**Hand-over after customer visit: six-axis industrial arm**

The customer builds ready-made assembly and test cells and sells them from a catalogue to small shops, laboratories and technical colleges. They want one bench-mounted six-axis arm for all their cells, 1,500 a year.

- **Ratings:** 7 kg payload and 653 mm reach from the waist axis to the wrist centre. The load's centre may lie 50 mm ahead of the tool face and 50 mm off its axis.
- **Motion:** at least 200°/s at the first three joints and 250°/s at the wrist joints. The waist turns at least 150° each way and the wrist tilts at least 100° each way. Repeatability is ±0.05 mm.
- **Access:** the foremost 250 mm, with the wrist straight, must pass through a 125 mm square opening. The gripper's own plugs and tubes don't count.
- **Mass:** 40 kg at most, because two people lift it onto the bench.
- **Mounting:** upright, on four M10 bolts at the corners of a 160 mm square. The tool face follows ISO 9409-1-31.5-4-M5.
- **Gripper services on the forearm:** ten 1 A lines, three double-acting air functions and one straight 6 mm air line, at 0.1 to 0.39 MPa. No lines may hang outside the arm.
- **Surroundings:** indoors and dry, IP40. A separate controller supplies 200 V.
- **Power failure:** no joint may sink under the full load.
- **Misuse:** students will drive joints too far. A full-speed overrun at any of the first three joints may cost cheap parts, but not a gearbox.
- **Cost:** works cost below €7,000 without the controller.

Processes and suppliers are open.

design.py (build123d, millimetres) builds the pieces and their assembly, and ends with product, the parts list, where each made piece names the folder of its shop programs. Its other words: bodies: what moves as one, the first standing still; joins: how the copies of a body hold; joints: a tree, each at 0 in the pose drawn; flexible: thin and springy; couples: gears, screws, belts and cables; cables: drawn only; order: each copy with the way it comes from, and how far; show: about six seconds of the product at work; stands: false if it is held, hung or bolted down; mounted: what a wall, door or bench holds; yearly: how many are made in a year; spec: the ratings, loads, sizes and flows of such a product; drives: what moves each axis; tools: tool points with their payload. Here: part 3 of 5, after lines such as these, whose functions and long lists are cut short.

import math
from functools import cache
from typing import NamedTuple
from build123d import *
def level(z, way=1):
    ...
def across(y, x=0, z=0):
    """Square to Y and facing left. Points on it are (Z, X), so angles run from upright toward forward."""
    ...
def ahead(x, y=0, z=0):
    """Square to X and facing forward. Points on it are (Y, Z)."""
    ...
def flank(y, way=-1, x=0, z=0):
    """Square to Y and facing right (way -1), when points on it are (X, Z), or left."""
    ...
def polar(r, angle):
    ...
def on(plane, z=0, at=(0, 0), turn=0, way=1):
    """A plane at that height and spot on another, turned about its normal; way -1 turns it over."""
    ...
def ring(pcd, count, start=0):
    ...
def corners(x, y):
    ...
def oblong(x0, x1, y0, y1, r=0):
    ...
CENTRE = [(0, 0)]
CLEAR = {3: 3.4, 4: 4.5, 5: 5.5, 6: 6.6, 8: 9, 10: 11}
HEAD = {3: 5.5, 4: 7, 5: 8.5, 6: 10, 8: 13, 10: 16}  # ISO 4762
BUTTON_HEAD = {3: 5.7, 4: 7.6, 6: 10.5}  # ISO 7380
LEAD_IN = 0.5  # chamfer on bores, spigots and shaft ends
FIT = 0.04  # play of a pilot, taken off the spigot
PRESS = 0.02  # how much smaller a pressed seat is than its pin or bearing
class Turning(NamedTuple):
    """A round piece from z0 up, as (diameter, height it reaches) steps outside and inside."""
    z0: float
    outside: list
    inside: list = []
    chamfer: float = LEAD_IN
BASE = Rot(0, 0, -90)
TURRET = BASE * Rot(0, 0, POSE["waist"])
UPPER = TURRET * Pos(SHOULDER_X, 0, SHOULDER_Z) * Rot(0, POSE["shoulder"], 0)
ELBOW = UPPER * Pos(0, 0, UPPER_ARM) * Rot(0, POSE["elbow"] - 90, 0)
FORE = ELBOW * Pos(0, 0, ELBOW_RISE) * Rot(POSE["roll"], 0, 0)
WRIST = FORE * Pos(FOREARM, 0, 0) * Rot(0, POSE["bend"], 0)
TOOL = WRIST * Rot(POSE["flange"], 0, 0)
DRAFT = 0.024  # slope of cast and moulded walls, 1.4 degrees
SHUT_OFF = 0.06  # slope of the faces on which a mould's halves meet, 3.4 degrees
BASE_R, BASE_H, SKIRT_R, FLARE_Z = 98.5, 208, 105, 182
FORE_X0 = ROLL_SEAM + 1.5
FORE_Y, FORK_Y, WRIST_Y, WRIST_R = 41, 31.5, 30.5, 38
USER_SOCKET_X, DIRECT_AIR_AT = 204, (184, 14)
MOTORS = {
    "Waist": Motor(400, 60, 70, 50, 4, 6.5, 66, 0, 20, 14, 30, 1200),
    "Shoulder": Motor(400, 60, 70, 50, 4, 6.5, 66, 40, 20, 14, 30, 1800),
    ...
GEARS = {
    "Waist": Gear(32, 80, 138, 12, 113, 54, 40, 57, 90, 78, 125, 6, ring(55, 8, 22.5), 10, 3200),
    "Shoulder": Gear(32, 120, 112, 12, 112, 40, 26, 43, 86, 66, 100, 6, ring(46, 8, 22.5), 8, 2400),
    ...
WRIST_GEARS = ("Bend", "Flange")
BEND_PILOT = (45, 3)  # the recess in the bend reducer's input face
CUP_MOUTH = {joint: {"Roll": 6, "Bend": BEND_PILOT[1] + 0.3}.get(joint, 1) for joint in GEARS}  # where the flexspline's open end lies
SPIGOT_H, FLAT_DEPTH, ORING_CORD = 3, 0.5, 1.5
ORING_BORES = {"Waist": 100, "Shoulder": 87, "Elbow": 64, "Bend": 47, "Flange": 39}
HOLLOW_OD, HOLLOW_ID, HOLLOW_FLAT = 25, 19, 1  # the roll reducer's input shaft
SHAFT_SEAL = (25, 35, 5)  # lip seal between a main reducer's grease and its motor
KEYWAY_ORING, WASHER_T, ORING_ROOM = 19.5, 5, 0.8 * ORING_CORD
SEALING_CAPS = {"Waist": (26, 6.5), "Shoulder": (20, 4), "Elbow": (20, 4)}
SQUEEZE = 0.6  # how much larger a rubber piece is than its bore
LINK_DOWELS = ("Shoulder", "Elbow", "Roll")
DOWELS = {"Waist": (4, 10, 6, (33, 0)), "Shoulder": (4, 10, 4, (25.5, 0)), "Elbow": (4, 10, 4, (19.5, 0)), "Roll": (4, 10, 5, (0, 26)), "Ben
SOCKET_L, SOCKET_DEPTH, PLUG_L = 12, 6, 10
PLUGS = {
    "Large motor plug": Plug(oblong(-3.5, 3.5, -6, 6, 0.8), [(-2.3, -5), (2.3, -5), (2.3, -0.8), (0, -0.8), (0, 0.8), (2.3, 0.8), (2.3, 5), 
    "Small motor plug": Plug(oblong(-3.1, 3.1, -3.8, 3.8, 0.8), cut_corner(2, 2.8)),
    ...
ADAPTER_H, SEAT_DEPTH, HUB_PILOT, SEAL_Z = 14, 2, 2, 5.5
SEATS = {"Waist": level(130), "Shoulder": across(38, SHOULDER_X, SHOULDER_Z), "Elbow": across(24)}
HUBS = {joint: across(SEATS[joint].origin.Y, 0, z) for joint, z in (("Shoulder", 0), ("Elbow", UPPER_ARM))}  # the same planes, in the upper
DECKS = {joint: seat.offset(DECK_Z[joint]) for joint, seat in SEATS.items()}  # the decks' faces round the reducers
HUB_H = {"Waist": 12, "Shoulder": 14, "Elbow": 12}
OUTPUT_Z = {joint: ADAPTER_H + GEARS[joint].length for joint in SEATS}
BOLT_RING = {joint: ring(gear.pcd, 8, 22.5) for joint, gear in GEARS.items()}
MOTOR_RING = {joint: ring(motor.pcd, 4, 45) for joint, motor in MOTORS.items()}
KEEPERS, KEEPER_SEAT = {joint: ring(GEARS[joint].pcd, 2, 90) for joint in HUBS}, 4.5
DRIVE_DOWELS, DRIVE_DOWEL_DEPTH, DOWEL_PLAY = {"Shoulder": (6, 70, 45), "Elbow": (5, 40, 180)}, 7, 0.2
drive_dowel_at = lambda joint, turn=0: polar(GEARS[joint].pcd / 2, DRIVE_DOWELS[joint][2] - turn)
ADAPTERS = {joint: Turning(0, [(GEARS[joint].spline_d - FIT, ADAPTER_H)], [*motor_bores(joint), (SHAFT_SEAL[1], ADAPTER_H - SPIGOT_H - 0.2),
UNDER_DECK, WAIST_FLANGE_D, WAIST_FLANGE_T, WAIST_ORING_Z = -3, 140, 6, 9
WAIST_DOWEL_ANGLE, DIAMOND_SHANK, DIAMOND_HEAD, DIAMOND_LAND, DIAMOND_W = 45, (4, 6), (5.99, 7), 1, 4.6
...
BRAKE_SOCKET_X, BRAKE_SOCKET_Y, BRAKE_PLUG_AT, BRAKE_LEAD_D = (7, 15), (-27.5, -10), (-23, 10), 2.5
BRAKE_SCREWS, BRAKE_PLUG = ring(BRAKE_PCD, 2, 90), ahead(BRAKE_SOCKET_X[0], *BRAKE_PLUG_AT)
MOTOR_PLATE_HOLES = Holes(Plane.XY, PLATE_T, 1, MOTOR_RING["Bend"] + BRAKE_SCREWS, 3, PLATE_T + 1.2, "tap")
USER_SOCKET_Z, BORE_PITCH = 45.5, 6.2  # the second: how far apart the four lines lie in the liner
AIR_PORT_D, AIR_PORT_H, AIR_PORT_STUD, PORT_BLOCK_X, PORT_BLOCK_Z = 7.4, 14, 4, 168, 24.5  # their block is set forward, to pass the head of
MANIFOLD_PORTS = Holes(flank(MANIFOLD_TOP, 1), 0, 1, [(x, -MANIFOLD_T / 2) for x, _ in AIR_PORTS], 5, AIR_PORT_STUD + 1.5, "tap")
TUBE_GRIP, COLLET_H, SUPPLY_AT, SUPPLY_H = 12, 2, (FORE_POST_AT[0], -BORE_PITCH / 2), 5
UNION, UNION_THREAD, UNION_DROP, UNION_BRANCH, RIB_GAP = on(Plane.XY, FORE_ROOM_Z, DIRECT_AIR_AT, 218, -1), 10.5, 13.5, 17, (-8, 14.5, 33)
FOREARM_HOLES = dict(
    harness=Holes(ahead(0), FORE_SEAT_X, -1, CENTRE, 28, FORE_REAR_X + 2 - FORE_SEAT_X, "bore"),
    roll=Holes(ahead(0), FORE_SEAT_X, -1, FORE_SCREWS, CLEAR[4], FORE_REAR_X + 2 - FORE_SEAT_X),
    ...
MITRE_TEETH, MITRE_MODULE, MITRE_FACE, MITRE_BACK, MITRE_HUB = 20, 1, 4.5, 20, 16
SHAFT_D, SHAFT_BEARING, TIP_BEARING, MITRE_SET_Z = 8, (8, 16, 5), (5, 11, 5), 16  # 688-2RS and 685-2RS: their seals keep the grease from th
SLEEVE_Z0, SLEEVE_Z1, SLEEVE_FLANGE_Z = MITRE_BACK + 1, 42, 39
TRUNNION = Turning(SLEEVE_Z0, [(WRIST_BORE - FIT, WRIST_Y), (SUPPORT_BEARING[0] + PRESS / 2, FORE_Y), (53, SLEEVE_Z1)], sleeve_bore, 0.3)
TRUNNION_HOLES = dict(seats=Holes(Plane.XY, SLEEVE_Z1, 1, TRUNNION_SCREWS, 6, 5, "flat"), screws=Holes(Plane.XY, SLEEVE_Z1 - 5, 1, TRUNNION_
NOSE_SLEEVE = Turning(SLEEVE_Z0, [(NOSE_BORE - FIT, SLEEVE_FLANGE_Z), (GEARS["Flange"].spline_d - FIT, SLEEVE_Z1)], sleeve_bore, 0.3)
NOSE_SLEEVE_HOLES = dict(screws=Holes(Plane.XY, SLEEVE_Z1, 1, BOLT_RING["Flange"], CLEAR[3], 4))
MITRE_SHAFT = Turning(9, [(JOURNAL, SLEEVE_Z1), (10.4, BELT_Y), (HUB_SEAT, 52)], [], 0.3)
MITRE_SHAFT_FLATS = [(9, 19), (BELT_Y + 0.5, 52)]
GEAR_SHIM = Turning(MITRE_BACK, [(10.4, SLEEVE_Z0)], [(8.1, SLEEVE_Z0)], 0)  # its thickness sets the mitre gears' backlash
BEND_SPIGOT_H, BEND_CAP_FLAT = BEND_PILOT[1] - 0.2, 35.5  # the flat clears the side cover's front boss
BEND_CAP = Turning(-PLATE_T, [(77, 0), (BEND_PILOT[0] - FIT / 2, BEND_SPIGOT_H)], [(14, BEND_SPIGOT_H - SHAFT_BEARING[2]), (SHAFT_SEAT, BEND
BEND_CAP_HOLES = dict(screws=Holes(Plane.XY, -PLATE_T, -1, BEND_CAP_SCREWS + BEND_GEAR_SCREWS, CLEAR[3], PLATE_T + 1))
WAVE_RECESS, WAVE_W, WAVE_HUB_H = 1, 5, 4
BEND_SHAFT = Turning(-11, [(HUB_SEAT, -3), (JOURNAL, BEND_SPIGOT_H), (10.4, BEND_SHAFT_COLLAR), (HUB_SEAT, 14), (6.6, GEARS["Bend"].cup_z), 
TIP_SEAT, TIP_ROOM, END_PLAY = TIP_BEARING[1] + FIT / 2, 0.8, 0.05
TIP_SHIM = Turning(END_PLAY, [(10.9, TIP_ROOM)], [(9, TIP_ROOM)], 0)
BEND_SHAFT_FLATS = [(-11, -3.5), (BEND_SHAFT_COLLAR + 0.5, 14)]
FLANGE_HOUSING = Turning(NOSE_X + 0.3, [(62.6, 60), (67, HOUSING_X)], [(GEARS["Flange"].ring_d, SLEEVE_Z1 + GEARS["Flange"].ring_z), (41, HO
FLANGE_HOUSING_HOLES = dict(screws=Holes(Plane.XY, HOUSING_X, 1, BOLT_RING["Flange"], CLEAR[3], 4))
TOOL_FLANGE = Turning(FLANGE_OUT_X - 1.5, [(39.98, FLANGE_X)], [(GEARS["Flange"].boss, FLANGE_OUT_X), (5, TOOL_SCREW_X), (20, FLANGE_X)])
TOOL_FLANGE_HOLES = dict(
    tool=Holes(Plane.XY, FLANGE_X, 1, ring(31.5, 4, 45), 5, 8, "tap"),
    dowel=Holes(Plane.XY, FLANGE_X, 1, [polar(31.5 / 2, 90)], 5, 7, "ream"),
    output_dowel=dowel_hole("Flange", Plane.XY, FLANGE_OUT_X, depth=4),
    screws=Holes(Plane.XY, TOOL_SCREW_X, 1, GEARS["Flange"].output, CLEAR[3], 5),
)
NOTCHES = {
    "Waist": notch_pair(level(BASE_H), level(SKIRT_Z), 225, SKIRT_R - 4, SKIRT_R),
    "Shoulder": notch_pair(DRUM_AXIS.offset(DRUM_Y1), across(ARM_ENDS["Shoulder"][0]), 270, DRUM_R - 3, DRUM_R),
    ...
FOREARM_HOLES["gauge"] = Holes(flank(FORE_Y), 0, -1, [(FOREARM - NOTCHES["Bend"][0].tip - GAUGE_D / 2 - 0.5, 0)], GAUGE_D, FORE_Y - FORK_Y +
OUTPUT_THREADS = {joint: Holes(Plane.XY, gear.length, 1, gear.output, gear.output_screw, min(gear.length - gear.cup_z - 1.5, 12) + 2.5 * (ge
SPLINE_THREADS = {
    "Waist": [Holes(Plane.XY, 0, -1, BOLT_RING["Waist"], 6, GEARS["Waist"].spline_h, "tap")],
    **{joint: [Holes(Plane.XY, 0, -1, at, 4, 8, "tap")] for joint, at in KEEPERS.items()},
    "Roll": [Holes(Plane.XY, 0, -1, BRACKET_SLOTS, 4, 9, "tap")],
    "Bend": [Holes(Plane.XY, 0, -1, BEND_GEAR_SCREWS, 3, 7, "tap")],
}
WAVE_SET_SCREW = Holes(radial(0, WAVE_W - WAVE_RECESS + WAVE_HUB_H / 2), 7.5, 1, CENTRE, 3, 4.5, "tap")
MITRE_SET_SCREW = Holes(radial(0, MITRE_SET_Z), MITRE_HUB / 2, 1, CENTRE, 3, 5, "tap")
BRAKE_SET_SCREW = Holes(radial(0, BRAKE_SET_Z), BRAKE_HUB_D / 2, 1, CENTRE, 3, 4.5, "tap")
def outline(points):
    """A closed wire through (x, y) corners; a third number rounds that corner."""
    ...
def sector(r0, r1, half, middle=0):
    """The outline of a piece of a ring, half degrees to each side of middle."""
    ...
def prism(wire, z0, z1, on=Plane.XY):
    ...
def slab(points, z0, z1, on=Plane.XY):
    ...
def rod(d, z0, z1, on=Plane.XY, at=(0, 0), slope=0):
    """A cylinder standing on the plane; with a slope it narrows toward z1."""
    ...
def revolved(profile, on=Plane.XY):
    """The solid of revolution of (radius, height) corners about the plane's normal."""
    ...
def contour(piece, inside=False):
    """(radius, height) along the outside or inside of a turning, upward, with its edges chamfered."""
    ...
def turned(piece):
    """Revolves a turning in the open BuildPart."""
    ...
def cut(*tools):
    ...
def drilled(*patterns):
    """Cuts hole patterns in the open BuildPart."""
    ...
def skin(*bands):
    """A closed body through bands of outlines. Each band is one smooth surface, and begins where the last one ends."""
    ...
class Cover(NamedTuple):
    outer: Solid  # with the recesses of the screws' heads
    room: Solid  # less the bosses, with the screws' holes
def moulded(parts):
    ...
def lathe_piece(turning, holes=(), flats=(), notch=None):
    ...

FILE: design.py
def make_trunnion():
    return lathe_piece(TRUNNION, TRUNNION_HOLES.values())


def make_nose_sleeve():
    return lathe_piece(NOSE_SLEEVE, NOSE_SLEEVE_HOLES.values())


def make_mitre_shaft():
    return lathe_piece(MITRE_SHAFT, flats=MITRE_SHAFT_FLATS)


def make_gear_shim():
    return lathe_piece(GEAR_SHIM)


def make_bend_cap():
    with BuildPart() as cap:
        turned(BEND_CAP)
        cut(slab(oblong(BEND_CAP_FLAT, 50, -25, 25), -PLATE_T, 0))
        drilled(*BEND_CAP_HOLES.values())
    return cap.part


def make_bend_shaft():
    return lathe_piece(BEND_SHAFT, flats=BEND_SHAFT_FLATS)


def make_tip_shim():
    return lathe_piece(TIP_SHIM)


def make_flange_housing():
    return lathe_piece(FLANGE_HOUSING, FLANGE_HOUSING_HOLES.values(), notch=NOTCHES["Flange"][0])


def make_tool_flange():
    return lathe_piece(TOOL_FLANGE, TOOL_FLANGE_HOLES.values(), notch=NOTCHES["Flange"][1])


def pulley(teeth):
    """Round-bottomed grooves for a 3M belt, one flange, and a set screw through a tooth, sunk under the grooves' floor."""
    with BuildPart() as wheel:
        add(revolved(contour(PULLEYS[teeth]._replace(chamfer=0)) + contour(PULLEYS[teeth], True)[::-1]))
        with BuildSketch():
            with PolarLocations(tip_r(teeth) - GROOVE_DEPTH + 2, teeth, 180 / teeth):
                SlotOverall(4, GROOVE_W)
        extrude(amount=PULLEY_W, mode=Mode.SUBTRACT)
        drilled(PULLEY_SET_SCREW[teeth])
    return wheel.part


def make_small_pulley():
    return pulley(SMALL_TEETH)


def make_flange_pulley():
    return pulley(FLANGE_TEETH)


def make_large_pulley():
    return pulley(LARGE_TEETH)


# ======== Stop rings, the roll flange and the roll motor's bracket

def stop_levels(joint):
    """What stands on the ring: for the horns and for their steps, the outlines, their half width and the height at which they begin."""
    (r0, r1), horns = STOP_RADII[joint], RING_HORNS[joint]
    lane = lambda horn: [r + way * (r in (r0, r1)) for r, way in zip(horn.lane, (-1, 1))]  # a millimetre past the ring's own edges
    return [([sector(*lane(horn), horn.half, horn.at) for horn in horns], horns[0].half, STEP_H[joint]), ([sector(r0 - 1, r1 + 1, STEP_HALF, horn.at) for horn in horns], STEP_HALF, STOP_FOOT)]


def stop_ring(joint):
    with BuildPart() as stop:
        turned(STOP_BLANKS[joint])
        cut(*(rod(150, floor, 50) - [prism(edge, 0, 60) for edge in edges] for edges, _, floor in stop_levels(joint)))
        drilled(*STOP_HOLES[joint].values())
    return stop.part


def make_shoulder_stop():
    return stop_ring("Shoulder")


def make_elbow_stop():
    return stop_ring("Elbow")


def make_roll_flange():
    with BuildPart() as flange:
        with BuildSketch(level(FORE_X0)):
            add(Face(outline(ROLL_FLANGE_OUTLINE)))
        extrude(amount=FORE_SEAT_X - FORE_X0)
        cut(*(slab(oblong(s * (FORE_Y - 0.5), s * 60, -50, 50), FORE_X0, EAR_X) for s in (1, -1)))  # the side covers' rear walls pass here
        drilled(*ROLL_FLANGE_HOLES.values())
    return flange.part


def make_roll_motor_bracket():
    """The motor's face lies on z = 0. The belt's room is open toward the hatch."""
    with BuildPart() as bracket:
        with BuildSketch():
            add(Face(outline(BRACKET)))
            with Locations(*BRACKET_SLOTS):
                SlotCenterToCenter(SLOT_TRAVEL, CLEAR[4], mode=Mode.SUBTRACT)
        extrude(amount=BRACKET_H)
        with BuildSketch(level(BRACKET_FLOOR)):
            SlotCenterPoint((BRACKET_WALL_END, 0), (0, 0), 2 * BRACKET_ROOM_R)
            with Locations((BRACKET_WALL_END, 0)):
                Rectangle(40, 80, align=(Align.MAX, Align.CENTER))
        extrude(amount=BRACKET_H, mode=Mode.SUBTRACT)
        drilled(*BRACKET_HOLES.values())
    return bracket.part


# ======== Moulded buffers and harness troughs

@cache
def buffer(name):
    """A saddle over a stop's horn, with a pad on each flank. The pads' ends lie on z = 0, and the window between them widens toward these on all four sides."""
    horn, top = HORNS[name], HORN_H + STRAP_T
    r0, r1 = horn.lane
    draft = lambda z: DRAFT * z / 2
    outer = skin([level(z) * sector(r0 + draft(z), r1 - draft(z), horn.half + horn.pad - math.degrees(draft(z) / r0)) for z in (-1, top)])
    lean = lambda z: SHUT_OFF * (HORN_H - z)
    room = skin([level(z) * sector(r0 - lean(z), r1 + lean(z), horn.half + math.degrees(lean(z) / r0)) for z in (-2, HORN_H)])
    return Cover(outer, room + rod(CLEAR[3], HORN_H - 1, top, at=(horn.r, 0)))


def make_shoulder_buffer():
    return moulded(buffer("Shoulder buffer"))


def make_shoulder_inner_buffer():
    return moulded(buffer("Shoulder inner buffer"))


def make_elbow_buffer():
    return moulded(buffer("Elbow buffer"))


def guide_channel(joint):
    """(radius, height) down the trough's inner wall, over its floor and up its outer wall."""
    r, half, (inner, outer) = TRACK_R[joint], CHANNEL[joint] / 2, GUIDE_H[joint]
    return [(r - half - GUIDE_SLOPE * inner, inner), (r - half, GUIDE_FLOOR), (r + half, GUIDE_FLOOR), (r + half + GUIDE_SLOPE * outer, outer)]


def guide_openings(joint):
    """The floor's slots on both sides of the tongue, which lies on +x, and its countersunk holes."""
    r, half, rim = TRACK_R[joint], CHANNEL[joint] / 2, GUIDE_FLOOR - SUNK_BY
    slots = prism(sector(r - half + 0.1, r + half - 0.1, SLOT_HALF[joint]), 0, GUIDE_FLOOR) - slab(oblong(0, 100, -TONGUE_T / 2, TONGUE_T / 2), 0, GUIDE_FLOOR)
    hole = [(0, 0), (CLEAR[3] / 2, 0), (CLEAR[3] / 2, rim - (SUNK_HEAD - CLEAR[3]) / 2), (SUNK_HEAD / 2, rim), (SUNK_HEAD / 2, GUIDE_FLOOR), (0, GUIDE_FLOOR)]
    return [*slots.solids(), *(revolved(hole, Plane(polar(r, a))) for a in GUIDE_SCREWS)]


def guide(joint):
    (a, _), (b, _), (c, _), (d, _) = channel = guide_channel(joint)
    r, (inner, outer) = TRACK_R[joint], GUIDE_H[joint]
    tongue = lambda z, w, t: level(z) * outline(oblong(r - w - GUIDE_SLOPE * z, r + w + GUIDE_SLOPE * z, -t - GUIDE_SLOPE * z, t + GUIDE_SLOPE * z))
    with BuildPart() as trough:
        add(revolved([*channel, (d + GUIDE_WALL, outer), (c + GUIDE_WALL, 0), (b - GUIDE_WALL, 0), (a - GUIDE_WALL, inner)]))
        cut(*guide_openings(joint))
        add(skin([tongue(z, TIE_W / 2 + GUIDE_SLOPE * (TIE_DEPTH - TIE_H), TONGUE_T / 2) for z in (0, -TONGUE_L)]))
    return trough.part


def make_waist_guide():
    return guide("Waist")


def make_shoulder_guide():
    return guide("Shoulder")


def make_elbow_guide():
    return guide("Elbow")


# ======== Laser-cut plates and the board

def plate(edge, thickness, circles, slots=(), tapped=(), window=None):
    with BuildPart() as piece:
        with BuildSketch():
            add(Face(edge))
            for points, d in circles:
                with Locations(*points):
                    Circle(d / 2, mode=Mode.SUBTRACT)
            if window:
                with Locations(window[0]):
                    RectangleRounded(*window[1:], mode=Mode.SUBTRACT)
            if slots:
                with Locations(*slots):
                    SlotCenterToCenter(SLOT_TRAVEL, CLEAR[4], mode=Mode.SUBTRACT)
        extrude(amount=thickness)
        if tapped:
            drilled(*tapped)
    return piece.part


def make_bottom_plate():
    return plate(Wire.make_circle(BASE_HOLES["recess"].d / 2 - 0.5), BOTTOM_T, [(BASE_HOLES["bottom"].at, CLEAR[4])])


def make_rear_plate():
    circles = [(REAR_SCREWS, CLEAR[4]), (AIR_INLETS, 12.5), ([EARTH_AT], CLEAR[5]), *(([at], body + 0.5) for at, body, _, _ in SOCKETS.values())]
    return plate(outline(oblong(-REAR_W / 2, REAR_W / 2, -REAR_H / 2, REAR_H / 2, 6)), REAR_T, circles, tapped=REAR_PLATE_HOLES.values(),
                 window=(BATTERY_AT, BATTERY_BOX[0] + 1, BATTERY_BOX[1] + 1, 2))


def make_motor_plate():
    return plate(outline(MOTOR_PLATE), PLATE_T, [(CENTRE, MOTORS["Bend"].pilot + 0.2)], MOTOR_PLATE_SLOTS, [MOTOR_PLATE_HOLES])


def hatch_cover(hatch):
    return plate(outline(hatch.outline(HATCH_LAP)), HATCH_T, [(hatch.screws.at, CLEAR[3])])


def make_arm_hatch():
    return hatch_cover(ARM_HATCH)


def make_belt_hatch():
    return hatch_cover(BELT_HATCH)


def make_battery_board():
    return plate(outline(oblong(-BOARD_W / 2, BOARD_W / 2, -BOARD_H / 2, BOARD_H / 2, 2)), BOARD_T, [(BOARD_HOLES, 3.2)])


# ======== Bought pieces, to their catalogue sizes

def threads(holes):
    return [rod(holes.d, 0, -holes.depth, mouth) for mouth in holes.mouths()]


def octagon(side):
    return [polar(side / 2 / math.cos(math.pi / 8), 22.5 + 45 * k) for k in range(8)]


def socket_places(motor):
    """Half width and height of a motor's socket block, and each plug with the (x, y, z) of its mouth: power with brake, then the encoder."""
    w, h, power = (10, 9, "Large motor plug") if motor.side > 40 else (8, 6.5, "Small motor plug")
    return w, h, [(plug, ((motor.side + h) / 2, y, PLUG_L - motor.stator)) for plug, y in ((power, -4), ("Encoder plug", w - 4))]


USER_PLUG = Plane((0, 5.5, -19.5), (0, 0, 1), (0, -1, 0))  # on the user socket's tail


def socket_mouth(plug, plane):
    return slab(PLUGS[plug].nose, 0, SOCKET_DEPTH, plane)


def make_stator(joint):
    """Front face on z = 0, shaft toward +z."""
    m = MOTORS[joint]
    w, h, mouths = socket_places(m)
    with BuildPart() as stator:
        with BuildSketch():
            Rectangle(m.side, m.side)
            Circle(m.pcd / 2 + m.screw * 1.1, mode=Mode.INTERSECT)
            with Locations(*MOTOR_RING[joint]):
                Circle(CLEAR[m.screw] / 2, mode=Mode.SUBTRACT)
        extrude(amount=-m.flange)
        add(slab(octagon(m.side), -m.stator, -m.flange))
        add(revolved([(0, 0), (m.pilot / 2 - 0.01, 0), (m.pilot / 2 - 0.01, 2.6), (m.pilot / 2 - 0.4, 3), (0, 3)]))
        add(slab(oblong(m.side / 2 - 1, m.side / 2 + h, -w, w), 0, SOCKET_L, level(PLUG_L - m.stator)))
        cut(*(socket_mouth(plug, Plane(mouth)) for plug, mouth in mouths))
        cut(rod(m.side * 0.5 + 0.6, 5 - m.stator, -9), rod(motor_journal(m) + 0.06, -m.stator, 3))
    return stator.part


def motor_journal(motor):
    return motor.shaft + 3 * (motor.side > 40)


def make_rotor(joint):
    m = MOTORS[joint]
    tail = m.stator + m.brake
    with BuildPart() as rotor:
        add(rod(motor_journal(m), -tail - 6, 5))
        add(rod(m.shaft, 5, m.reach))
        add(rod(m.side * 0.5, 5.1 - m.stator, -9.1))  # magnets
        add(rod(m.side * 0.5, -tail - 7.5, -tail - 6))  # code disc
        if m.brake:
            add(rod(m.side * 0.7, -m.stator - 8, -m.stator - 5))  # brake disc
        if m.side > 40:
            add(slab(oblong(0, m.shaft / 2 + 2, -2.5, 2.5), 8, m.reach - 2))  # key, 5 x 5
            cut(rod(5, m.reach - 12, m.reach))
        else:
            cut(slab(oblong(m.shaft / 2 - FLAT_DEPTH, m.shaft, -m.shaft, m.shaft), 8, m.reach))
    return rotor.part


def make_brake(joint):
    m = MOTORS[joint]
    with BuildPart() as brake:
        add(slab(octagon(m.side), -m.stator - m.brake, -m.stator))
        cut(rod(m.side * 0.7 + 1, -m.stator - 8.15, -m.stator - 4.85), rod(motor_journal(m) + 1, -m.stator - m.brake, -m.stator))
    return brake.part


def make_wrist_brake():
    """It stands on its magnet, on z = 0. Coil, springs and armature are not drawn."""
    with BuildPart() as brake:
        with BuildSketch():
            SlotCenterToCenter(BRAKE_PCD, BRAKE_EAR_W, rotation=90)
        extrude(amount=BRAKE_EAR_T)
        with Locations(*((*p, BRAKE_EAR_T) for p in BRAKE_SCREWS)):
            CounterSinkHole(CLEAR[3] / 2, SUNK_HEAD / 2, counter_sink_angle=90)
        with BuildSketch():
            Circle(BRAKE_D / 2)
        extrude(amount=BRAKE_H)
        add(slab(oblong(*BRAKE_SOCKET_X, *BRAKE_SOCKET_Y), BRAKE_EAR_T, BRAKE_H))
        cut(rod(BRAKE_BORE, 0, BRAKE_H), socket_mouth("Brake plug", BRAKE_PLUG))
        cut(rod(BRAKE_DISC_D + 2 * BRAKE_DISC_ROOM, -BRAKE_DISC_PLAY, BRAKE_DISC_T + BRAKE_DISC_PLAY, level(BRAKE_DISC_Z)))
    return brake.part


def make_wrist_brake_disc():
    square = BRAKE_HUB_SQUARE + BRAKE_DISC_PLAY
    with BuildPart() as disc:
        with BuildSketch(level(BRAKE_DISC_Z)):
            Circle(BRAKE_DISC_D / 2)
            Rectangle(square, square, rotation=45, mode=Mode.SUBTRACT)
        extrude(amount=BRAKE_DISC_T)
    return disc.part


def make_wrist_brake_hub():
    """Its set screw lies in the corner toward +x."""
    with BuildPart() as hub:
        turned(Turning(BRAKE_HUB_Z, [(BRAKE_HUB_D, BRAKE_H)], [(MOTORS["Bend"].shaft + FIT / 2, BRAKE_H)]))
        with BuildSketch(level(BRAKE_HUB_Z)):
            Rectangle(BRAKE_HUB_SQUARE, BRAKE_HUB_SQUARE, rotation=45)
        square = extrude(amount=BRAKE_H - BRAKE_HUB_Z, mode=Mode.PRIVATE).solid()
        add(square.chamfer(LEAD_IN, None, square.edges().group_by(Axis.Z)[-1]), mode=Mode.INTERSECT)
        cut(*threads(BRAKE_SET_SCREW))
    return hub.part


def make_encoder(joint):
    m = MOTORS[joint]
    z, r = -m.stator - m.brake, m.side / 2 - 1
    with BuildPart() as encoder:
        add(revolved([(r, z), (r, z - m.encoder, 3), (0, z - m.encoder), (0, z - 10), (r - 2.5, z - 10), (r - 2.5, z)]))
    return encoder.part


def make_plug(name):
    with BuildPart() as plug:
        add(slab(PLUGS[name].body, -PLUG_L, 0))
        add(prism(outline(PLUGS[name].nose).offset_2d(PRESS, Kind.INTERSECTION), 0, SOCKET_DEPTH - 0.5))
    return plug.part


def pitch_r(gear):
    return round(gear.size * 2.54 / 2, 1)


def race(gear, play=0):
    """The V between the crossed-roller bearing's rings, from the flexspline's floor up."""
    r, top = (gear.boss / 2 + 3.5 if gear.boss < 2 * pitch_r(gear) + 5 else gear.boss / 2) + play, gear.ring_z
    mid, v = (gear.cup_z + top) / 2, min(2, gear.size / 11)
    return [(r, gear.cup_z), (r, mid - v), (r + v, mid), (r, mid + v), (r, top)]


def dowel_way(joint):
    return rod(DRIVE_DOWELS[joint][0] + DOWEL_PLAY, 0, GEARS[joint].ring_z, at=drive_dowel_at(joint))


def make_circular_spline(joint):
    g, bore = GEARS[joint], pitch_r(GEARS[joint]) + 0.1
    with BuildPart() as spline:
        spigot = [(bore, -SPIGOT_H), (g.spigot / 2 - 0.4, -SPIGOT_H), (g.spigot / 2 - 0.01, 0.4 - SPIGOT_H), (g.spigot / 2 - 0.01, 0)] if g.spigot else [(bore, 0)]
        if joint == "Roll":
            spigot = [(bore, 5), (HOLLOW_OD / 2 + 0.03, 5), (HOLLOW_OD / 2 + 0.03, 0)]
        if joint == "Bend":
            spigot = [(bore, BEND_PILOT[1]), (BEND_PILOT[0] / 2, BEND_PILOT[1]), (BEND_PILOT[0] / 2, 0.3), (BEND_PILOT[0] / 2 + 0.3, 0)]
        add(revolved([*spigot, (g.spline_d / 2 - 0.4, 0), (g.spline_d / 2 - 0.01, 0.4), (g.spline_d / 2 - 0.01, g.spline_h), (bore, g.spline_h)]))
        if joint in ORING_BORES:
            r = ORING_BORES[joint] / 2
            cut(revolved(oblong(r, r + 1.4 * ORING_CORD, 0, 0.78 * ORING_CORD)))
        if joint in SPLINE_THREADS:
            cut(*(bore for holes in SPLINE_THREADS[joint] for bore in threads(holes)))
        if joint in ("Shoulder", "Elbow", "Flange"):
            cut(*(rod(CLEAR[g.screw], 0, g.spline_h, at=p) for p in BOLT_RING[joint]))
        if joint == "Waist":
            cut(rod(PIN_D + PRESS, 0, g.spline_h, at=WAIST_DOWEL))
        if joint in DRIVE_DOWELS:
            cut(dowel_way(joint))
    return spline.part


def make_bearing_ring(joint):
    """The outer ring of the crossed-roller bearing, with the output seal."""
    g, inner = GEARS[joint], race(GEARS[joint], 0.05)
    r, clear = g.ring_d / 2 - 0.01, max(pitch_r(g) + 1, inner[0][0])
    with BuildPart() as outer:
        add(revolved([(clear, g.spline_h), (r, g.spline_h), (r, g.ring_z - 0.4), (r - 0.4, g.ring_z), *inner[::-1], *([(clear, g.cup_z)] if clear > inner[0][0] else [])]))
        if joint in ("Shoulder", "Roll", "Flange"):
            cut(*(rod(CLEAR[g.screw], 0, g.ring_z, at=p) for p in BOLT_RING[joint]))
        if joint == "Shoulder":
            cut(dowel_way(joint))
    return outer.part


def gear_bore(joint):
    return SEALING_CAPS[joint][0] if joint in SEALING_CAPS else {"Roll": HOLLOW_OD + 0.06, "Bend": 9, "Flange": 0}[joint]


def make_output(joint):
    """The inner ring of the crossed-roller bearing, which is the reducer's output flange."""
    g, r = GEARS[joint], gear_bore(joint) / 2
    with BuildPart() as output:
        add(revolved([(r, g.cup_z), *race(g), (g.boss / 2 - 0.01, g.ring_z), (g.boss / 2 - 0.01, g.length - 0.4), (g.boss / 2 - 0.4, g.length), (r, g.length)]))
        d, _, depth, at = DOWELS[joint]
        d, depth = (d + PRESS, depth + 2) if joint in LINK_DOWELS else (d - PRESS, depth)
        cut(*threads(OUTPUT_THREADS[joint]), rod(d, g.length - depth, g.length, at=at))
        if joint == "Bend":
            cut(rod(TIP_SEAT, g.cup_z, g.cup_z + TIP_BEARING[2] + TIP_ROOM))
    return output.part


def make_flexspline(joint):
    """Its teeth are not drawn."""
    g, r, hole = GEARS[joint], pitch_r(GEARS[joint]), max(gear_bore(joint) / 2 + 1, 7)
    z = CUP_MOUTH[joint]
    with BuildPart() as cup:
        add(revolved([(r, z), (r, g.cup_z - 0.2), (g.boss / 2 - 4 if g.boss < 2 * r + 5 else r - 3, g.cup_z - 0.2), (hole + 3, g.cup_z), (hole, g.cup_z), (hole, g.cup_z - 0.9), (r - 0.6, g.cup_z - 0.9), (r - 0.6, z)]))
    return cup.part


def make_wave_generator(joint):
    """The elliptic plug with its thin bearing. The wrist's count from their seat on the shaft, the others from the reducer's input face."""
    g, m = GEARS[joint], MOTORS[joint]
    z0, z1 = (-WAVE_RECESS, WAVE_W - WAVE_RECESS) if joint in WRIST_GEARS else (7, 16) if joint == "Roll" else (1.5, g.spline_h)
    with BuildPart() as wave:
        with BuildSketch(level(z0)):
            Ellipse(pitch_r(g) - 0.65, pitch_r(g) - 1.1)
        extrude(amount=z1 - z0)
        if joint in WRIST_GEARS:
            add(rod(15, z1, z1 + WAVE_HUB_H))
            cut(rod(SHAFT_D + 0.02, 0, z1 + WAVE_HUB_H), rod(11.5, z0, 0), *threads(WAVE_SET_SCREW))
        elif joint == "Roll":
            add(rod(HOLLOW_OD - 0.02, ROLL_BELT_Z - 2, g.length - 2))
            cut(rod(HOLLOW_ID, -20, g.length), slab(oblong(HOLLOW_OD / 2 - HOLLOW_FLAT, 20, -20, 20), -20, -3))
        else:
            z0, z1 = 5 - ADAPTER_H, m.reach - ADAPTER_H + 0.5
            add(revolved([(0, z0), (SHAFT_SEAL[0] / 2 - 0.4, z0), (SHAFT_SEAL[0] / 2, z0 + 0.8), (SHAFT_SEAL[0] / 2, z1), (0, z1)]))
            cut(rod(m.shaft + 0.02, z0, z1), slab(oblong(0, m.shaft / 2 + 2.3, -2.51, 2.51), z0, z1))
    return wave.part


def make_mitre_gear():
    """Apex at the origin, hub toward +z."""
    m, lean = MITRE_MODULE, math.sqrt(0.5)
    pitch = MITRE_TEETH * m / 2
    cone, pressure = pitch / lean, math.radians(20)
    toe, involute = 1 - MITRE_FACE / cone, lambda a: math.tan(a) - a

    def flank_point(h, side, scale):
        angle = math.acos(min(cone * math.cos(pressure) / (cone + h), 1))
        half = (cone + h) * (math.pi * m / 4 / cone + involute(pressure) - involute(angle)) - 0.05
        return Vector(pitch + h * lean, side * half, pitch - h * lean) * scale

    def section(scale):
        left, right = ([flank_point(h * m, side, scale) for h in (-1.5, 0, 0.95)] for side in (1, -1))
        return Wire([Edge.make_three_point_arc(*left), Edge.make_line(left[2], right[2]), Edge.make_three_point_arc(*right[::-1]), Edge.make_line(right[0], left[0])])

    root, hub = (pitch - 1.25 * m * lean, pitch + 1.25 * m * lean), MITRE_HUB / 2
    tooth = Solid.make_loft([section(0.995), section(toe + 0.005)], ruled=True)
    with BuildPart() as gear:
        add(revolved([(0, 8.4), (sum(root) * toe - 8.4, 8.4), (root[0] * toe, root[1] * toe), root, (hub, sum(root) - hub), (hub, MITRE_BACK), (0, MITRE_BACK)]))
        with PolarLocations(0, MITRE_TEETH):
            add(tooth)
        cut(rod(SHAFT_D + 0.02, 0, MITRE_BACK), *threads(MITRE_SET_SCREW))
    return gear.part

def make_belt(joint):
    """From the driven pulley, at the origin, to the motor's on -x. Its teeth are not drawn."""
    (r1, r2), c = map(tip_r, PULLEY_TEETH[joint]), CENTRES[joint]
    angle = 90 + math.degrees(math.asin((r1 - r2) / c))

    def loop(grow):
        a, b = [Vector(*polar(r1 + grow, t)) for t in (angle, 0, -angle)], [Vector(-c, 0) + Vector(*polar(r2 + grow, t)) for t in (-angle, 180, angle)]
        return Wire([Edge.make_three_point_arc(*a), Edge.make_line(a[2], b[0]), Edge.make_three_point_arc(*b), Edge.make_line(b[2], a[0])])

    with BuildPart() as belt:
        extrude(Face(loop(BELT_T), [loop(0)]), amount=BELT_W, dir=(0, 0, 1))
    return belt.part


def make_ball_ring(sizes, inner):
    bore, outside, width = sizes
    split = bore + (outside - bore) * 0.325
    return lathe_piece(Turning(0, [(split if inner else outside, width)], [(bore if inner else split + 0.2, width)], 0.3))


def make_o_ring(bore):
    with BuildPart() as seal:
        Torus((bore + ORING_CORD) / 2, ORING_CORD / 2)
    return seal.part


def make_screw(d, length, button=False):
    r, key = d / 2, ({3: 2, 4: 2.5, 6: 4} if button else {3: 2.5, 4: 3, 5: 4, 6: 5, 8: 6, 10: 8})[d]
    rim = (BUTTON_HEAD if button else HEAD)[d] / 2
    head = [(rim, 0), (rim, 0.1 * d), (0.84 * rim, 0.36 * d, d / 2), (0.4 * d, 0.55 * d), (0, 0.55 * d)] if button else [(rim, 0), (rim, 0.9 * d), (rim - 0.1 * d, d), (0, d)]
    with BuildPart() as screw:
        add(revolved([(0, -length), (r - 0.35, -length), (r, 0.35 - length), (r, 0), *head]))
        with BuildSketch(level(head[-1][1])):
            RegularPolygon(key / 2, 6, major_radius=False)
        extrude(amount=-0.55 * head[-1][1], mode=Mode.SUBTRACT)
    return screw.part


def make_sunk_screw(length):
    """M3. The top of its head lies on z = 0."""
    with BuildPart() as screw:
        add(revolved([(0, -length), (1.15, -length), (1.5, 0.35 - length), (1.5, 1.5 - SUNK_HEAD / 2), (SUNK_HEAD / 2, 0), (0, 0)]))
        with BuildSketch():
            RegularPolygon(1, 6, major_radius=False)
        extrude(amount=-1.1, mode=Mode.SUBTRACT)
    return screw.part


def make_set_screw():
    with BuildPart() as screw:
        add(revolved([(0, -4), (1.15, -4), (1.5, -3.65), (1.5, 0), (0, 0)]))
        with BuildSketch():
            RegularPolygon(0.75, 6, major_radius=False)
        extrude(amount=-1.5, mode=Mode.SUBTRACT)
    return screw.part


def make_pin(d, length):
    return lathe_piece(Turning(0, [(d, length)], [], d / 10))


def make_diamond_pin():
    """Its head stands on z = 0, and is relieved to both sides along x."""
    r, land = DIAMOND_HEAD[0] / 2, DIAMOND_LAND / 2
    with BuildPart() as pin:
        turned(Turning(-DIAMOND_SHANK[1], [(DIAMOND_SHANK[0], 0), DIAMOND_HEAD]))
        with BuildSketch():
            Circle(PIN_D)
            Polygon((DIAMOND_W / 2, 0), (land, r), (-land, r), (-DIAMOND_W / 2, 0), (-land, -r), (land, -r), align=None, mode=Mode.SUBTRACT)
        extrude(amount=DIAMOND_HEAD[1], mode=Mode.SUBTRACT)
    return pin.part


def make_shaft_seal():
    """Its lip faces the grease, toward +z."""
    r, outer, width = SHAFT_SEAL[0] / 2, (SHAFT_SEAL[1] + SQUEEZE) / 2, SHAFT_SEAL[2]
    with BuildPart() as seal:
        add(revolved([(r + 0.8, 0), (outer - 0.4, 0), (outer, 0.6), (outer, width), (outer - 1.3, width), (outer - 1.3, 1.2), (r + 1.8, 1.2), (r + 1.8, width - 0.5), (r + 0.6, width - 0.5), (r - SQUEEZE / 2, width - 1.3)]))
    return seal.part


def make_sealing_cap(d, width):
    """A rubber-coated cup, open toward the grease."""
    with BuildPart() as cap:
        turned(Turning(-width, [(d + SQUEEZE, 0)]))
        cut(rod(d - 2.4, -width, -1.2))
    return cap.part


def make_stop_sleeve():
    return lathe_piece(Turning(0, [STOP_SLEEVE], [(SLEEVE_BORE - SQUEEZE, STOP_SLEEVE[1])]))


def make_earth_lug(d):
    """A crimped ring terminal; its barrel points along x."""
    with BuildPart() as lug:
        add([rod(2 * d, 0, EARTH_LUG_T), slab(oblong(0, EARTH_LUG_L - 5, -1.5, 1.5), 0, EARTH_LUG_T), rod(3.6, EARTH_LUG_L - 7, EARTH_LUG_L, ahead(0, 0, EARTH_LUG_Z))])
        cut(rod(d + 0.3, 0, EARTH_LUG_T))
    return lug.part


def make_nut(d, across_flats, height):
    with BuildPart() as nut:
        with BuildSketch():
            RegularPolygon(across_flats / 2, 6, major_radius=False)
            Circle(d / 2, mode=Mode.SUBTRACT)
        extrude(amount=height)
    return nut.part


def make_standoff(d, length, across_flats, stud):
    with BuildPart() as post:
        with BuildSketch():
            RegularPolygon(across_flats / 2, 6, major_radius=False)
        extrude(amount=length)
        add(rod(d, -stud, 0))
        cut(rod(d, length - 2 * d + (length < 10), length))
    return post.part


def make_tie(name):
    """A cable tie, drawn round a row of lines along y. Their tongue or post stands at the origin."""
    y0, y1 = TIES[name]
    band = lambda grow: oblong(-TIE_W / 2 - grow, TIE_W / 2 + grow, y0 - grow, y1 + grow, 3 + grow)
    with BuildPart() as tie:
        add([slab(band(1), 0, TIE_H), slab(oblong(-3, 3, y0 - 4.5, y0 - 0.5, 0.5), 0, TIE_H)])
        cut(slab(band(0), 0, TIE_H))
    return tie.part


def make_harness_clip():
    """A rubber-lined P-clip for all four lines. Its tab lies under z = 0, with the screw at the origin."""
    centre = (CLIP_REACH, -CLIP_D / 2 - 1)
    with BuildPart() as clip:
        add(rod(CLIP_D + 1.9, -5, 5, flank(0), centre))
        add(slab(oblong(-5, CLIP_REACH, -5, 5, 1), -1.6, 0))
        cut(rod(CLIP_D, -6, 6, flank(0), centre), rod(CLEAR[4], -2, 1))
    return clip.part


def make_panel_socket(name):
    """A round bayonet socket with a square flange on z = 0 and a key in its mouth."""
    _, body, flange, pitch = SOCKETS[name]
    with BuildPart() as socket:
        add(slab(oblong(-flange / 2, flange / 2, -flange / 2, flange / 2, 3), 0, 2.5))
        add(rod(body, -REAR_T - 13, body / 4 + 7))
        cut(rod(body - 4, 4, 30) - slab(oblong(-1, 1, body / 2 - 3.5, body), 0, 31), *(rod(CLEAR[3], 0, 3, at=p) for p in corners(pitch / 2, pitch / 2)))
        add([rod(1.6, 4, 10, at=p) for p in ring(body * 0.55, round(body / 3))])
    return socket.part


def push_in(plane, tube=AIR_D):
    """A collet whose mouth lies on the plane and faces out of it, and the room of the tube behind it."""
    return rod(tube + 1.5, -COLLET_H, -1, plane) + rod(tube + 3.5, -1, 0, plane), rod(tube, -TUBE_GRIP - 0.5, 0, plane)


INLET_ENDS = [level(15), level(-REAR_T - 9 - COLLET_H, -1)]


def make_air_inlet():
    collets, tubes = zip(*map(push_in, INLET_ENDS))
    with BuildPart() as union:
        with BuildSketch():
            RegularPolygon(7, 6, major_radius=False)
        extrude(amount=6)
        add([rod(12, -REAR_T - 9, 0), rod(11, 6, 13), *collets])
        cut(rod(4, -20, 20), *tubes)
    return union.part


def make_battery():
    long, wide, deep = BATTERY_BOX
    with BuildPart() as pack:
        add(slab(oblong(-39, 39, -11, 11, 3), 0, 2))
        add(slab(oblong(-long / 2, long / 2, -wide / 2, wide / 2, 2), -deep, 0))
        cut(*(rod(CLEAR[3], 0, 2, at=p) for p in BATTERY_EARS))
    return pack.part


def make_user_socket():
    with BuildPart() as socket:
        add(revolved([(0, -23.5), (7.5, -23.5), (7.5, -9), (9, -9), (9, 0), (16, 0), (16, 3), (14.5, 5), (9.5, 5), (9.5, 15), (7.5, 15), (7.5, 8), (0, 8)]))
        add([rod(1, 8, 13, at=p) for p in ring(10, 10)])
        cut(slab(oblong(-5, 5, -6, 6), -3, 0, USER_PLUG), socket_mouth("Signal plug", USER_PLUG))
    return socket.part


def make_user_cap():
    with BuildPart() as cap:
        add(revolved([(9.3, 6.5), (11, 6.5), (11, 9), (12.5, 10), (12.5, 19, 2), (0, 19.5), (0, 15), (9.3, 15)]))
        cut(*(rod(2, 10.5, 20, at=p) for p in ring(26, 16)))
    return cap.part


def make_air_port():
    """A round push-in fitting for a 4 mm tube. It seats on z = 0 with a sealing ring, and is driven by the hexagon inside it."""
    collet, tube = push_in(level(AIR_PORT_H), 4)
    with BuildPart() as port:
        add([rod(5, -AIR_PORT_STUD, 0), rod(AIR_PORT_D, 0, AIR_PORT_H - COLLET_H), collet & rod(AIR_PORT_D, 0, AIR_PORT_H)])
        with BuildSketch():
            RegularPolygon(1.25, 6, major_radius=False)
        extrude(amount=AIR_PORT_STUD, both=True, mode=Mode.SUBTRACT)
        cut(tube)
    return port.part


def make_direct_air_port():
    """Its hexagon bears on z = 0, with the thread toward -z and the swivelling branch along x."""
    branch = ahead(0, 0, UNION_DROP)
    collets, tubes = zip(push_in(level(-UNION_THREAD - COLLET_H, -1)), push_in(branch.offset(UNION_BRANCH)))
    with BuildPart() as union:
        with BuildSketch():
            RegularPolygon(7, 6, major_radius=False)
        extrude(amount=4)
        add([rod(12, -UNION_THREAD, 0), rod(11, 4, UNION_DROP + 5.5), rod(10.4, 0, UNION_BRANCH - COLLET_H, branch), *collets])
        cut(rod(4.4, -UNION_THREAD, UNION_DROP + 2.5), rod(4, 0, UNION_BRANCH, branch), *tubes)
    return union.part


def make_manifold():
    """Drawn in place on the forearm's right side, with z outward. Its galleries are not drawn."""
    holes, (collet, tube) = FOREARM_HOLES["manifold"].at, push_in(on(Plane.XY, -SUPPLY_H, SUPPLY_AT, way=-1))
    with BuildPart() as manifold:
        add([slab(oblong(x - MANIFOLD_L / 2, x + MANIFOLD_L / 2, *span), 0, MANIFOLD_T) for x, span in ((MANIFOLD_X, (-25, PORT_BLOCK_Z)), (PORT_BLOCK_X, (PORT_BLOCK_Z, MANIFOLD_TOP)))])
        add(slab(oblong(holes[0][0] - 4.5, holes[1][0] + 4.5, -35.5, -20, 2), 0, MANIFOLD_EAR))
        add([rod(9.6, COLLET_H - SUPPLY_H, 0, at=SUPPLY_AT), collet])
        cut(*(rod(CLEAR[3], 0, 4, at=p) for p in holes), tube, *threads(MANIFOLD_PORTS), socket_mouth("Valve plug", Plane(VALVE_SOCKET_AT)))
    return manifold.part


def make_valve():
    with BuildPart() as valve:
        add(slab(oblong(-12, 12, -5, 5, 0.5), 0, 12))
        add(slab(oblong(-26, 26, -4.7, 4.7, 1), 0.5, 10.5))  # the two solenoids
    return valve.part


# ======== Where each copy goes, in the order of assembly

FRAMES = {"base": BASE, "turret": TURRET, "upper arm": UPPER, "elbow housing": ELBOW, "forearm": FORE, "wrist": WRIST, "tool flange": TOOL,
          "waist rotor": BASE, "shoulder rotor": TURRET, "elbow rotor": ELBOW, "roll input": ELBOW, "roll rotor": ELBOW,
          "bend input": FORE, "bend rotor": FORE, "flange input": WRIST, "cross shaft": WRIST, "flange rotor": FORE}
PLACES, BODIES, JOINS, FASTENERS = {}, {body: [] for body in FRAMES}, [], {}
SCREW_STANDARDS = {"Screw": "ISO4762", "Button screw": "ISO7380", "Sunk screw": "ISO10642"}
X, Y, Z = Vector(1, 0, 0), Vector(0, 1, 0), Vector(0, 0, 1)


def point(body, p):
    return [round(v, 3) for v in (FRAMES[body] * Pos(Vector(p))).position]


def heading(body, way, length=1):
    return [round(v, 6) for v in (FRAMES[body] * Pos(Vector(way).normalized() * length)).position - FRAMES[body].position]


def fit(piece, body, *planes, pressed_in=None):
    """Places copies of a piece on planes of that body, and gives their names."""
    names = []
    for plane in planes or [Plane.XY]:
        PLACES.setdefault(piece, []).append(FRAMES[body] * plane.location)
        names.append(f"{piece}-{len(PLACES[piece])}")
    BODIES[body] += names
    JOINS.extend([name, pressed_in, "press"] for name in names if pressed_in)
    return names


def step(copies, body=None, way=None, travel=60):
    return {"put": copies, "from": heading(body, way), "travel": travel} if body else {"put": copies}


def put(piece, body, *planes, way=None, travel=60, pressed_in=None):
    """The step that brings copies in, along their planes' normal unless another way is given."""
    return step(fit(piece, body, *planes, pressed_in=pressed_in), body, planes[0].z_dir if way is None else way, travel)


def group(name, steps, body, way, travel):
    return [{"group": name, "steps": steps}, step([f"@{name}"], body, way, travel)]


def screws(d, length, body, planes, kind="Screw", travel=60):
    FASTENERS[f"{kind} M{d}x{length}"] = f"{SCREW_STANDARDS[kind]} M{d}x{length}"
    return put(f"{kind} M{d}x{length}", body, *planes, travel=travel)


def set_screw(body, plane, z, flat=SHAFT_D / 2 - FLAT_DEPTH):
    """On the flat of a shaft, which faces the plane's x."""
    return put("Set screw", body, Plane(plane.from_local_coords((flat + 4, 0, z)), plane.z_dir, plane.x_dir), travel=15)


def ball_bearing(name, plane, outer_body, housing, inner_body, shaft, way):
    return step(fit(f"{name} outer ring", outer_body, plane, pressed_in=housing) + fit(f"{name} inner ring", inner_body, plane, pressed_in=shaft), outer_body, way, 40)


def motor(joint, body, plane):
    parts = ["stator", "encoder"] + ["brake"] * (MOTORS[joint].brake > 0)
    return [name for part in parts for name in fit(f"{joint} {part}", body, plane)] + fit(f"{joint} rotor", f"{joint.lower()} rotor", plane)


def motor_plugs(joint, travel=12):
    body, plane = MOTOR_PLACES[joint]
    return [put(plug, body, on(plane, z, (x, y)), way=-plane.z_dir, travel=travel, pressed_in=f"{joint} stator-1") for plug, (x, y, z) in socket_places(MOTORS[joint])[2]]


def reducer(joint, body, plane, out_body, out_plane):
    return (fit(f"{joint} circular spline", body, plane) + fit(f"{joint} bearing ring", body, plane)
            + fit(f"{joint} output", out_body, out_plane) + fit(f"{joint} flexspline", out_body, out_plane))


def dowel(joint, out_body, out_plane, link=None):
    """It is pressed into that link, or into the output while the reducer is alone on the bench."""
    d, length, depth, at = DOWELS[joint]
    return put(f"Pin {d}x{length}", out_body, on(out_plane, GEARS[joint].length - depth, at), way=-out_plane.z_dir if link else None, travel=20, pressed_in=link or f"{joint} output-1")


def o_ring(joint, body, plane, way):
    return put(f"O-ring {ORING_BORES[joint]}", body, on(plane, 0.39 * ORING_CORD), way=way, travel=20)


MOTOR_PLACES = {
    "Waist": ("base", on(SEATS["Waist"], turn=180)),
    "Shoulder": ("turret", on(SEATS["Shoulder"], turn=180)),
    "Elbow": ("elbow housing", SEATS["Elbow"]),
    "Roll": ("elbow housing", on(ROLL, -BRACKET_H, ROLL_MOTOR_AT, 90)),
    "Bend": ("forearm", on(across(-MOTOR_SEAT_Y, MOTOR_X["Bend"]), turn=180, way=-1)),
    "Flange": ("forearm", on(across(MOTOR_SEAT_Y, MOTOR_X["Flange"]), turn=180)),
}
BRAKE_SEATS = {joint: flank(side * (MOTOR_SEAT_Y + PLATE_T), side, MOTOR_X[joint]) for joint, side in zip(WRIST_GEARS, (-1, 1))}
BRAKE_PLUGS = {joint: Plane(seat.location * BRAKE_PLUG.location) for joint, seat in BRAKE_SEATS.items()}


def motor_end(joint):
    """A main motor with its adapter, lip seal and keyed wave generator, on the bench."""
    (body, face), m, seat, rotor = MOTOR_PLACES[joint], MOTORS[joint], SEATS[joint], f"{joint.lower()} rotor"
    end = on(face, m.reach + 0.5)
    return [
        step(motor(joint, body, face)),
        put(f"{joint} adapter", body, seat),
        screws(4, 12, body, [on(face, -m.flange, p, way=-1) for p in MOTOR_RING[joint]], travel=140),
        put("Shaft seal", body, on(seat, SEAL_Z), pressed_in=f"{joint} adapter-1"),
        put(f"{joint} wave generator", rotor, on(face, ADAPTER_H)),
        put(f"O-ring {KEYWAY_ORING}", rotor, on(end, ORING_ROOM / 2), travel=20),
        put("End washer", rotor, end),
        screws(5, 16, rotor, [on(end, WASHER_T)]),
    ]


def sealing_cap(joint, out_body, out_plane):
    return put(f"Sealing cap {SEALING_CAPS[joint][0]}", out_body, on(out_plane, OUTPUT_Z[joint] - LEAD_IN), travel=20, pressed_in=f"{joint} output-1")


def tie(name, body, plane, anchor):
    copies = fit(name, body, plane)
    JOINS.append([copies[0], anchor, "tie"])
    return {"put": copies, "in_place": "tied"}


def tie_post(name, body, plane, height):
    post = put("Tie post", body, plane)
    return [post, tie(name, body, on(plane, height), post["put"][0])]


def trough(joint, body):
    """The harness's trough, and the tie on its tongue."""
    plane, way = on(DECKS[joint], turn=LOOP_HOME[joint]), LOOP_SENSE[joint]
    return [put(f"{joint} guide", body, plane, travel=120),
            screws(3, 8, body, guide_holes(joint).mouths(GUIDE_FLOOR - SUNK_BY), "Sunk screw", 100),
            tie("Waist tie" if joint == "Waist" else "Deck tie", body, on(plane, TIE_H * (way < 0) - TIE_DEPTH, (TRACK_R[joint], 0), way=way), f"{joint} guide-1")]


def arm_drive(joint, length, casting):
    """Shoulder or elbow: the dowel, the trough, the whole drive, and the stop ring under the reducer's screws."""
    body, seat, gear = MOTOR_PLACES[joint][0], SEATS[joint], GEARS[joint]
    face, stop = on(seat, ADAPTER_H), on(seat, STOP_Z[joint], turn=STOP_AT[joint])
    return [
        put("Pin {}x{}".format(*DRIVE_DOWELS[joint]), body, on(seat, -DRIVE_DOWEL_DEPTH, drive_dowel_at(joint)), pressed_in=casting),
        *trough(joint, body),
        *group(f"{joint.lower()} drive", [
            *motor_end(joint),
            o_ring(joint, body, face, Y),
            step(reducer(joint, body, face, "upper arm", on(HUBS[joint], ADAPTER_H)), body, Y),
            screws(4, 16, body, [on(seat, KEEPER_SEAT, p, way=-1) for p in KEEPERS[joint]], travel=140),
            sealing_cap(joint, "upper arm", HUBS[joint]),
        ], body, Y, 220),
        put(f"{joint} stop", body, stop),
        screws(gear.screw, length, body, [on(stop, STOP_FOOT, p) for p in BOLT_RING[joint]], travel=100),
        *(put(name, body, on(stop, STEP_H[joint], turn=horn.at), travel=30) for name, horn in HORNS.items() if horn.joint == joint),
        screws(3, 8, body, [on(stop, STEP_H[joint] + HORN_H + STRAP_T, p) for p in STOP_HOLES[joint]["buffer"].at], "Button screw"),
        *motor_plugs(joint),
    ]


def output_screws(joint, length):
    g = GEARS[joint]
    return screws(g.output_screw, length, "upper arm", [on(HUBS[joint], OUTPUT_Z[joint] + HUB_H[joint], p) for p in g.output])


def wrist_brake(joint):
    """The hub is fixed on the shaft first, and the brake goes over it with its disc."""
    seat, shaft, rotor = BRAKE_SEATS[joint], on(MOTOR_PLACES[joint][1], PLATE_T), f"{joint.lower()} rotor"
    return [put(f"{joint} brake hub", rotor, shaft), set_screw(rotor, shaft, BRAKE_SET_Z),
            step(fit(f"{joint} brake", "forearm", seat) + fit(f"{joint} brake disc", rotor, shaft), "forearm", seat.z_dir),
            screws(3, 8, "forearm", [on(seat, BRAKE_EAR_T, p) for p in BRAKE_SCREWS], "Sunk screw")]


def brake_plugs():
    return [put("Brake plug", "forearm", mouth, way=-mouth.z_dir, travel=12, pressed_in=f"{joint} brake-1") for joint, mouth in BRAKE_PLUGS.items()]


def belt_motor(joint, plate_name, plate_plane, pulley_z, length=8):
    """Motor, slotted plate or bracket, a wrist motor's brake, and pulley, on the bench."""
    (body, face), rotor = MOTOR_PLACES[joint], f"{joint.lower()} rotor"
    return [step(motor(joint, body, face)), put(plate_name, body, plate_plane, way=face.z_dir),
            screws(3, length, body, [on(face, -MOTORS[joint].flange, p, way=-1) for p in MOTOR_RING[joint]], travel=110),
            *(wrist_brake(joint) if joint in BRAKE_SEATS else []),
            put("Flange pulley" if joint == "Flange" else "Small pulley", rotor, on(face, pulley_z)), set_screw(rotor, face, pulley_z + PULLEY_W / 2)]


def mitre_cartridge(sleeve, plane, body, turn=0):
    """A sleeve with two ball bearings, its shaft, a shim and a mitre gear. One bearing is pressed to the shaft's collar first, and the two go into the sleeve by its outer ring.
    The other is then pressed on by both rings, with sleeve and shaft on a stepped anvil: no force passes through the balls."""
    spindle, inward = on(plane, turn=turn), -plane.z_dir
    shaft = fit("Mitre shaft", body, spindle)
    bearing = lambda z: ball_bearing("688", on(plane, z), "wrist", f"{sleeve}-1", body, shaft[0], inward)
    return [step(fit(sleeve, "wrist", plane)),
            *group(f"{sleeve.lower()} shaft", [step(shaft), bearing(SLEEVE_Z1 - SHAFT_BEARING[2])], body, plane.z_dir, 60),
            bearing(SLEEVE_Z0),
            put("Gear shim", body, spindle, way=inward, travel=20), put("Mitre gear", body, spindle, way=inward, travel=20), set_screw(body, spindle, MITRE_SET_Z)]


def covered(piece, body, plane, spots, length):
    """A cover and its screws; spots are (x, y, height of the seat)."""
    steps = [put(piece, body, plane)]
    for seat in sorted({p[2] for p in spots}):
        steps.append(screws(3, length[seat] if isinstance(length, dict) else length, body, [on(plane, seat, p[:2]) for p in spots if p[2] == seat]))
    return steps


def hatch_steps(piece, body, hatch):
    return [put(piece, body, hatch.plane, travel=20), screws(3, 8, body, hatch.screws.mouths(HATCH_T), "Button screw", 20)]


def waist_steps():
    seat, stop = SEATS["Waist"], on(Plane.XY, 0, *BASE_HOLES["stop"].at)
    return [
        step(fit("Base", "base")),
        put("Diamond pin", "base", on(WAIST_GEAR, 0, WAIST_DOWEL, WAIST_DOWEL_ANGLE), pressed_in="Base-1"),
        put("Stop pin", "base", stop, travel=90, pressed_in="Base-1"),
        put("Stop sleeve", "base", on(stop, BASE_H), pressed_in="Stop pin-1"),
        *trough("Waist", "base"),
        *group("turret", [
            step(reducer("Waist", "base", WAIST_GEAR, "turret", WAIST_GEAR)),
            o_ring("Waist", "base", WAIST_GEAR, -Z),
            dowel("Waist", "turret", WAIST_GEAR),
            sealing_cap("Waist", "turret", seat),
            put("Hub plate", "turret", Plane.XY),
            screws(10, 25, "turret", HUB_PLATE_HOLES["output"].mouths()),
            put("Pin 6x16", "turret", on(Plane.XY, HUB_UNDER, *TURRET_DOWEL), pressed_in="Hub plate-1"),
            *tie_post("Turret tie", "turret", on(HUB_PLATE_HOLES["post"].mouths()[0], turn=LOOP_HOME["Waist"]), POST[1] - TIE_H - 0.5),
            put("Turret", "turret", Plane.XY),
            screws(6, 16, "turret", HUB_PLATE_HOLES["turret_seats"].mouths(-TURRET_SEAT), "Button screw", 100),
        ], "base", Z, 200),
        screws(6, 25, "base", [on(seat, UNDER_DECK, p, way=-1) for p in BOLT_RING["Waist"]], travel=150),
        *group("waist motor", [*motor_end("Waist"), put(f"O-ring {ORING_BORES['Shoulder']}", "base", on(seat, (WAIST_ORING_Z + ADAPTER_H - SPIGOT_H) / 2))], "base", -Z, 200),
        screws(6, 16, "base", [on(seat, ADAPTERS["Waist"].z0, p, way=-1) for p in WAIST_ADAPTER_SCREWS], travel=150),
        *motor_plugs("Waist"),
    ]


def shoulder_steps():
    body = "upper arm"
    return [
        *arm_drive("Shoulder", 80, "Turret-1"),
        *group(body, [step(fit("Upper arm", body)), *(dowel(joint, body, on(HUBS[joint], ADAPTER_H), "Upper arm-1") for joint in ("Shoulder", "Elbow"))], body, Y, 80),
        output_screws("Shoulder", 25),
    ]


ARM_EARTH = on(RIB, CLIP_SEAT, ARM_EARTH_AT, -90, -1)


def elbow_steps():
    body, gear, bracket = "elbow housing", GEARS["Roll"], on(ROLL, -BRACKET_H)
    wheel = on(ROLL, ROLL_BELT_Z + PULLEY_W, way=-1)
    return [
        *group("elbow housing", [
            step(fit("Elbow housing", body)),
            *arm_drive("Elbow", 45, "Elbow housing-1"),
            *group("roll reducer", [
                step(reducer("Roll", body, ROLL, "forearm", ahead(ROLL.origin.X)) + fit("Roll wave generator", "roll input", ROLL)),
                put("Large pulley", "roll input", wheel), set_screw("roll input", wheel, PULLEY_W / 2, HOLLOW_OD / 2 - HOLLOW_FLAT),
            ], body, X, 100),
            screws(3, 20, body, ELBOW_HOLES["roll"].mouths(gear.ring_z - gear.spline_h)),
            *group("roll motor", belt_motor("Roll", "Roll motor bracket", bracket, BRACKET_H + ROLL_BELT_Z - 0.25, 12), body, -X, 160),  # each pulley's flange clears the other's end
            {"put": fit("Roll belt", body, on(ROLL, ROLL_BELT_Z + 0.25)), "in_place": "wound"},
            screws(4, 35, body, [on(bracket, 0, p, way=-1) for p in BRACKET_SLOTS], travel=150),
            *motor_plugs("Roll"),
            *tie_post("Loop tie", body, on(ELBOW_REAR, 0, LOOP_POST_AT, 270, -1), 0.5),
        ], body, -Y, 80),
        output_screws("Elbow", 20),
        put("Harness clip", "upper arm", *(on(RIB, CLIP_SEAT, (along, CLIP_REACH), -90) for along in CLIPS_ALONG), way=-Y, travel=50),
        screws(4, 8, "upper arm", ARM_HOLES["clips"].mouths(1.6)[:len(CLIPS_ALONG)]),
        put("Earth lug M4", "upper arm", ARM_EARTH), screws(4, 8, "upper arm", [on(ARM_EARTH, EARTH_LUG_T)]),
    ]


SOCKET_SEAT, MANIFOLD_SEAT = on(Plane.XY, USER_SOCKET_Z, (USER_SOCKET_X, 0)), flank(-MANIFOLD_Y)

SIGNAL_PLUGS = {"User socket-1": Plane(SOCKET_SEAT.location * USER_PLUG.location), "Manifold-1": on(MANIFOLD_SEAT, 0, VALVE_SOCKET_AT)}


def signal_plug(name, socket):
    return put(name, "forearm", SIGNAL_PLUGS[socket], way=-SIGNAL_PLUGS[socket].z_dir, travel=12, pressed_in=socket)


def forearm_steps():
    """The forearm is built and tried on the bench with its whole wrist, and goes on as one unit."""
    flange = ahead(0)
    return [
        put("Harness liner", "forearm", flange, travel=100),
        *group("roll flange", [
            step(fit("Roll flange", "forearm", flange)),
            dowel("Roll", "forearm", ahead(ROLL.origin.X), "Roll flange-1"),
            put("Pin 4x10", "forearm", *(on(flange, FORE_SEAT_X - ROLL_FLANGE_HOLES["dowels"].depth, p) for p in FORE_DOWELS), travel=20, pressed_in="Roll flange-1"),
        ], "forearm", X, 40),
        screws(3, 12, "forearm", [on(flange, FORE_SEAT_X - ROLL_SCREW_SEAT, p) for p in GEARS["Roll"].output]),
        *group("forearm", [
            step(fit("Forearm", "forearm")),
            {"put": fit("Direct air port", "forearm", UNION), "path": [heading("forearm", -Z, UNION_THREAD + COLLET_H + 1), heading("forearm", Y, 65)]},
            put("Air inlet nut", "forearm", on(Plane.XY, USER_SOCKET_Z, DIRECT_AIR_AT)),
            put("User socket", "forearm", SOCKET_SEAT),
            put("User cap", "forearm", SOCKET_SEAT, pressed_in="User socket-1"),
            *wrist_steps(), *wrist_motor_steps("Bend", -1), *wrist_motor_steps("Flange", 1),
        ], "forearm", X, 40),
        *({"put": screws(4, 12, "forearm", [on(flange, FORE_REAR_X, p) for p in FORE_SCREWS if p[0] * side > 0])["put"],
           "path": [heading("forearm", X, 20), heading("forearm", Y * side, 40)]} for side in (1, -1)),
        *tie_post("Forearm tie", "forearm", on(FOREARM_HOLES["post"].mouths()[0], turn=180), 8),
        *motor_plugs("Bend"), *motor_plugs("Flange"), *brake_plugs(), signal_plug("Signal plug", "User socket-1"),
    ]
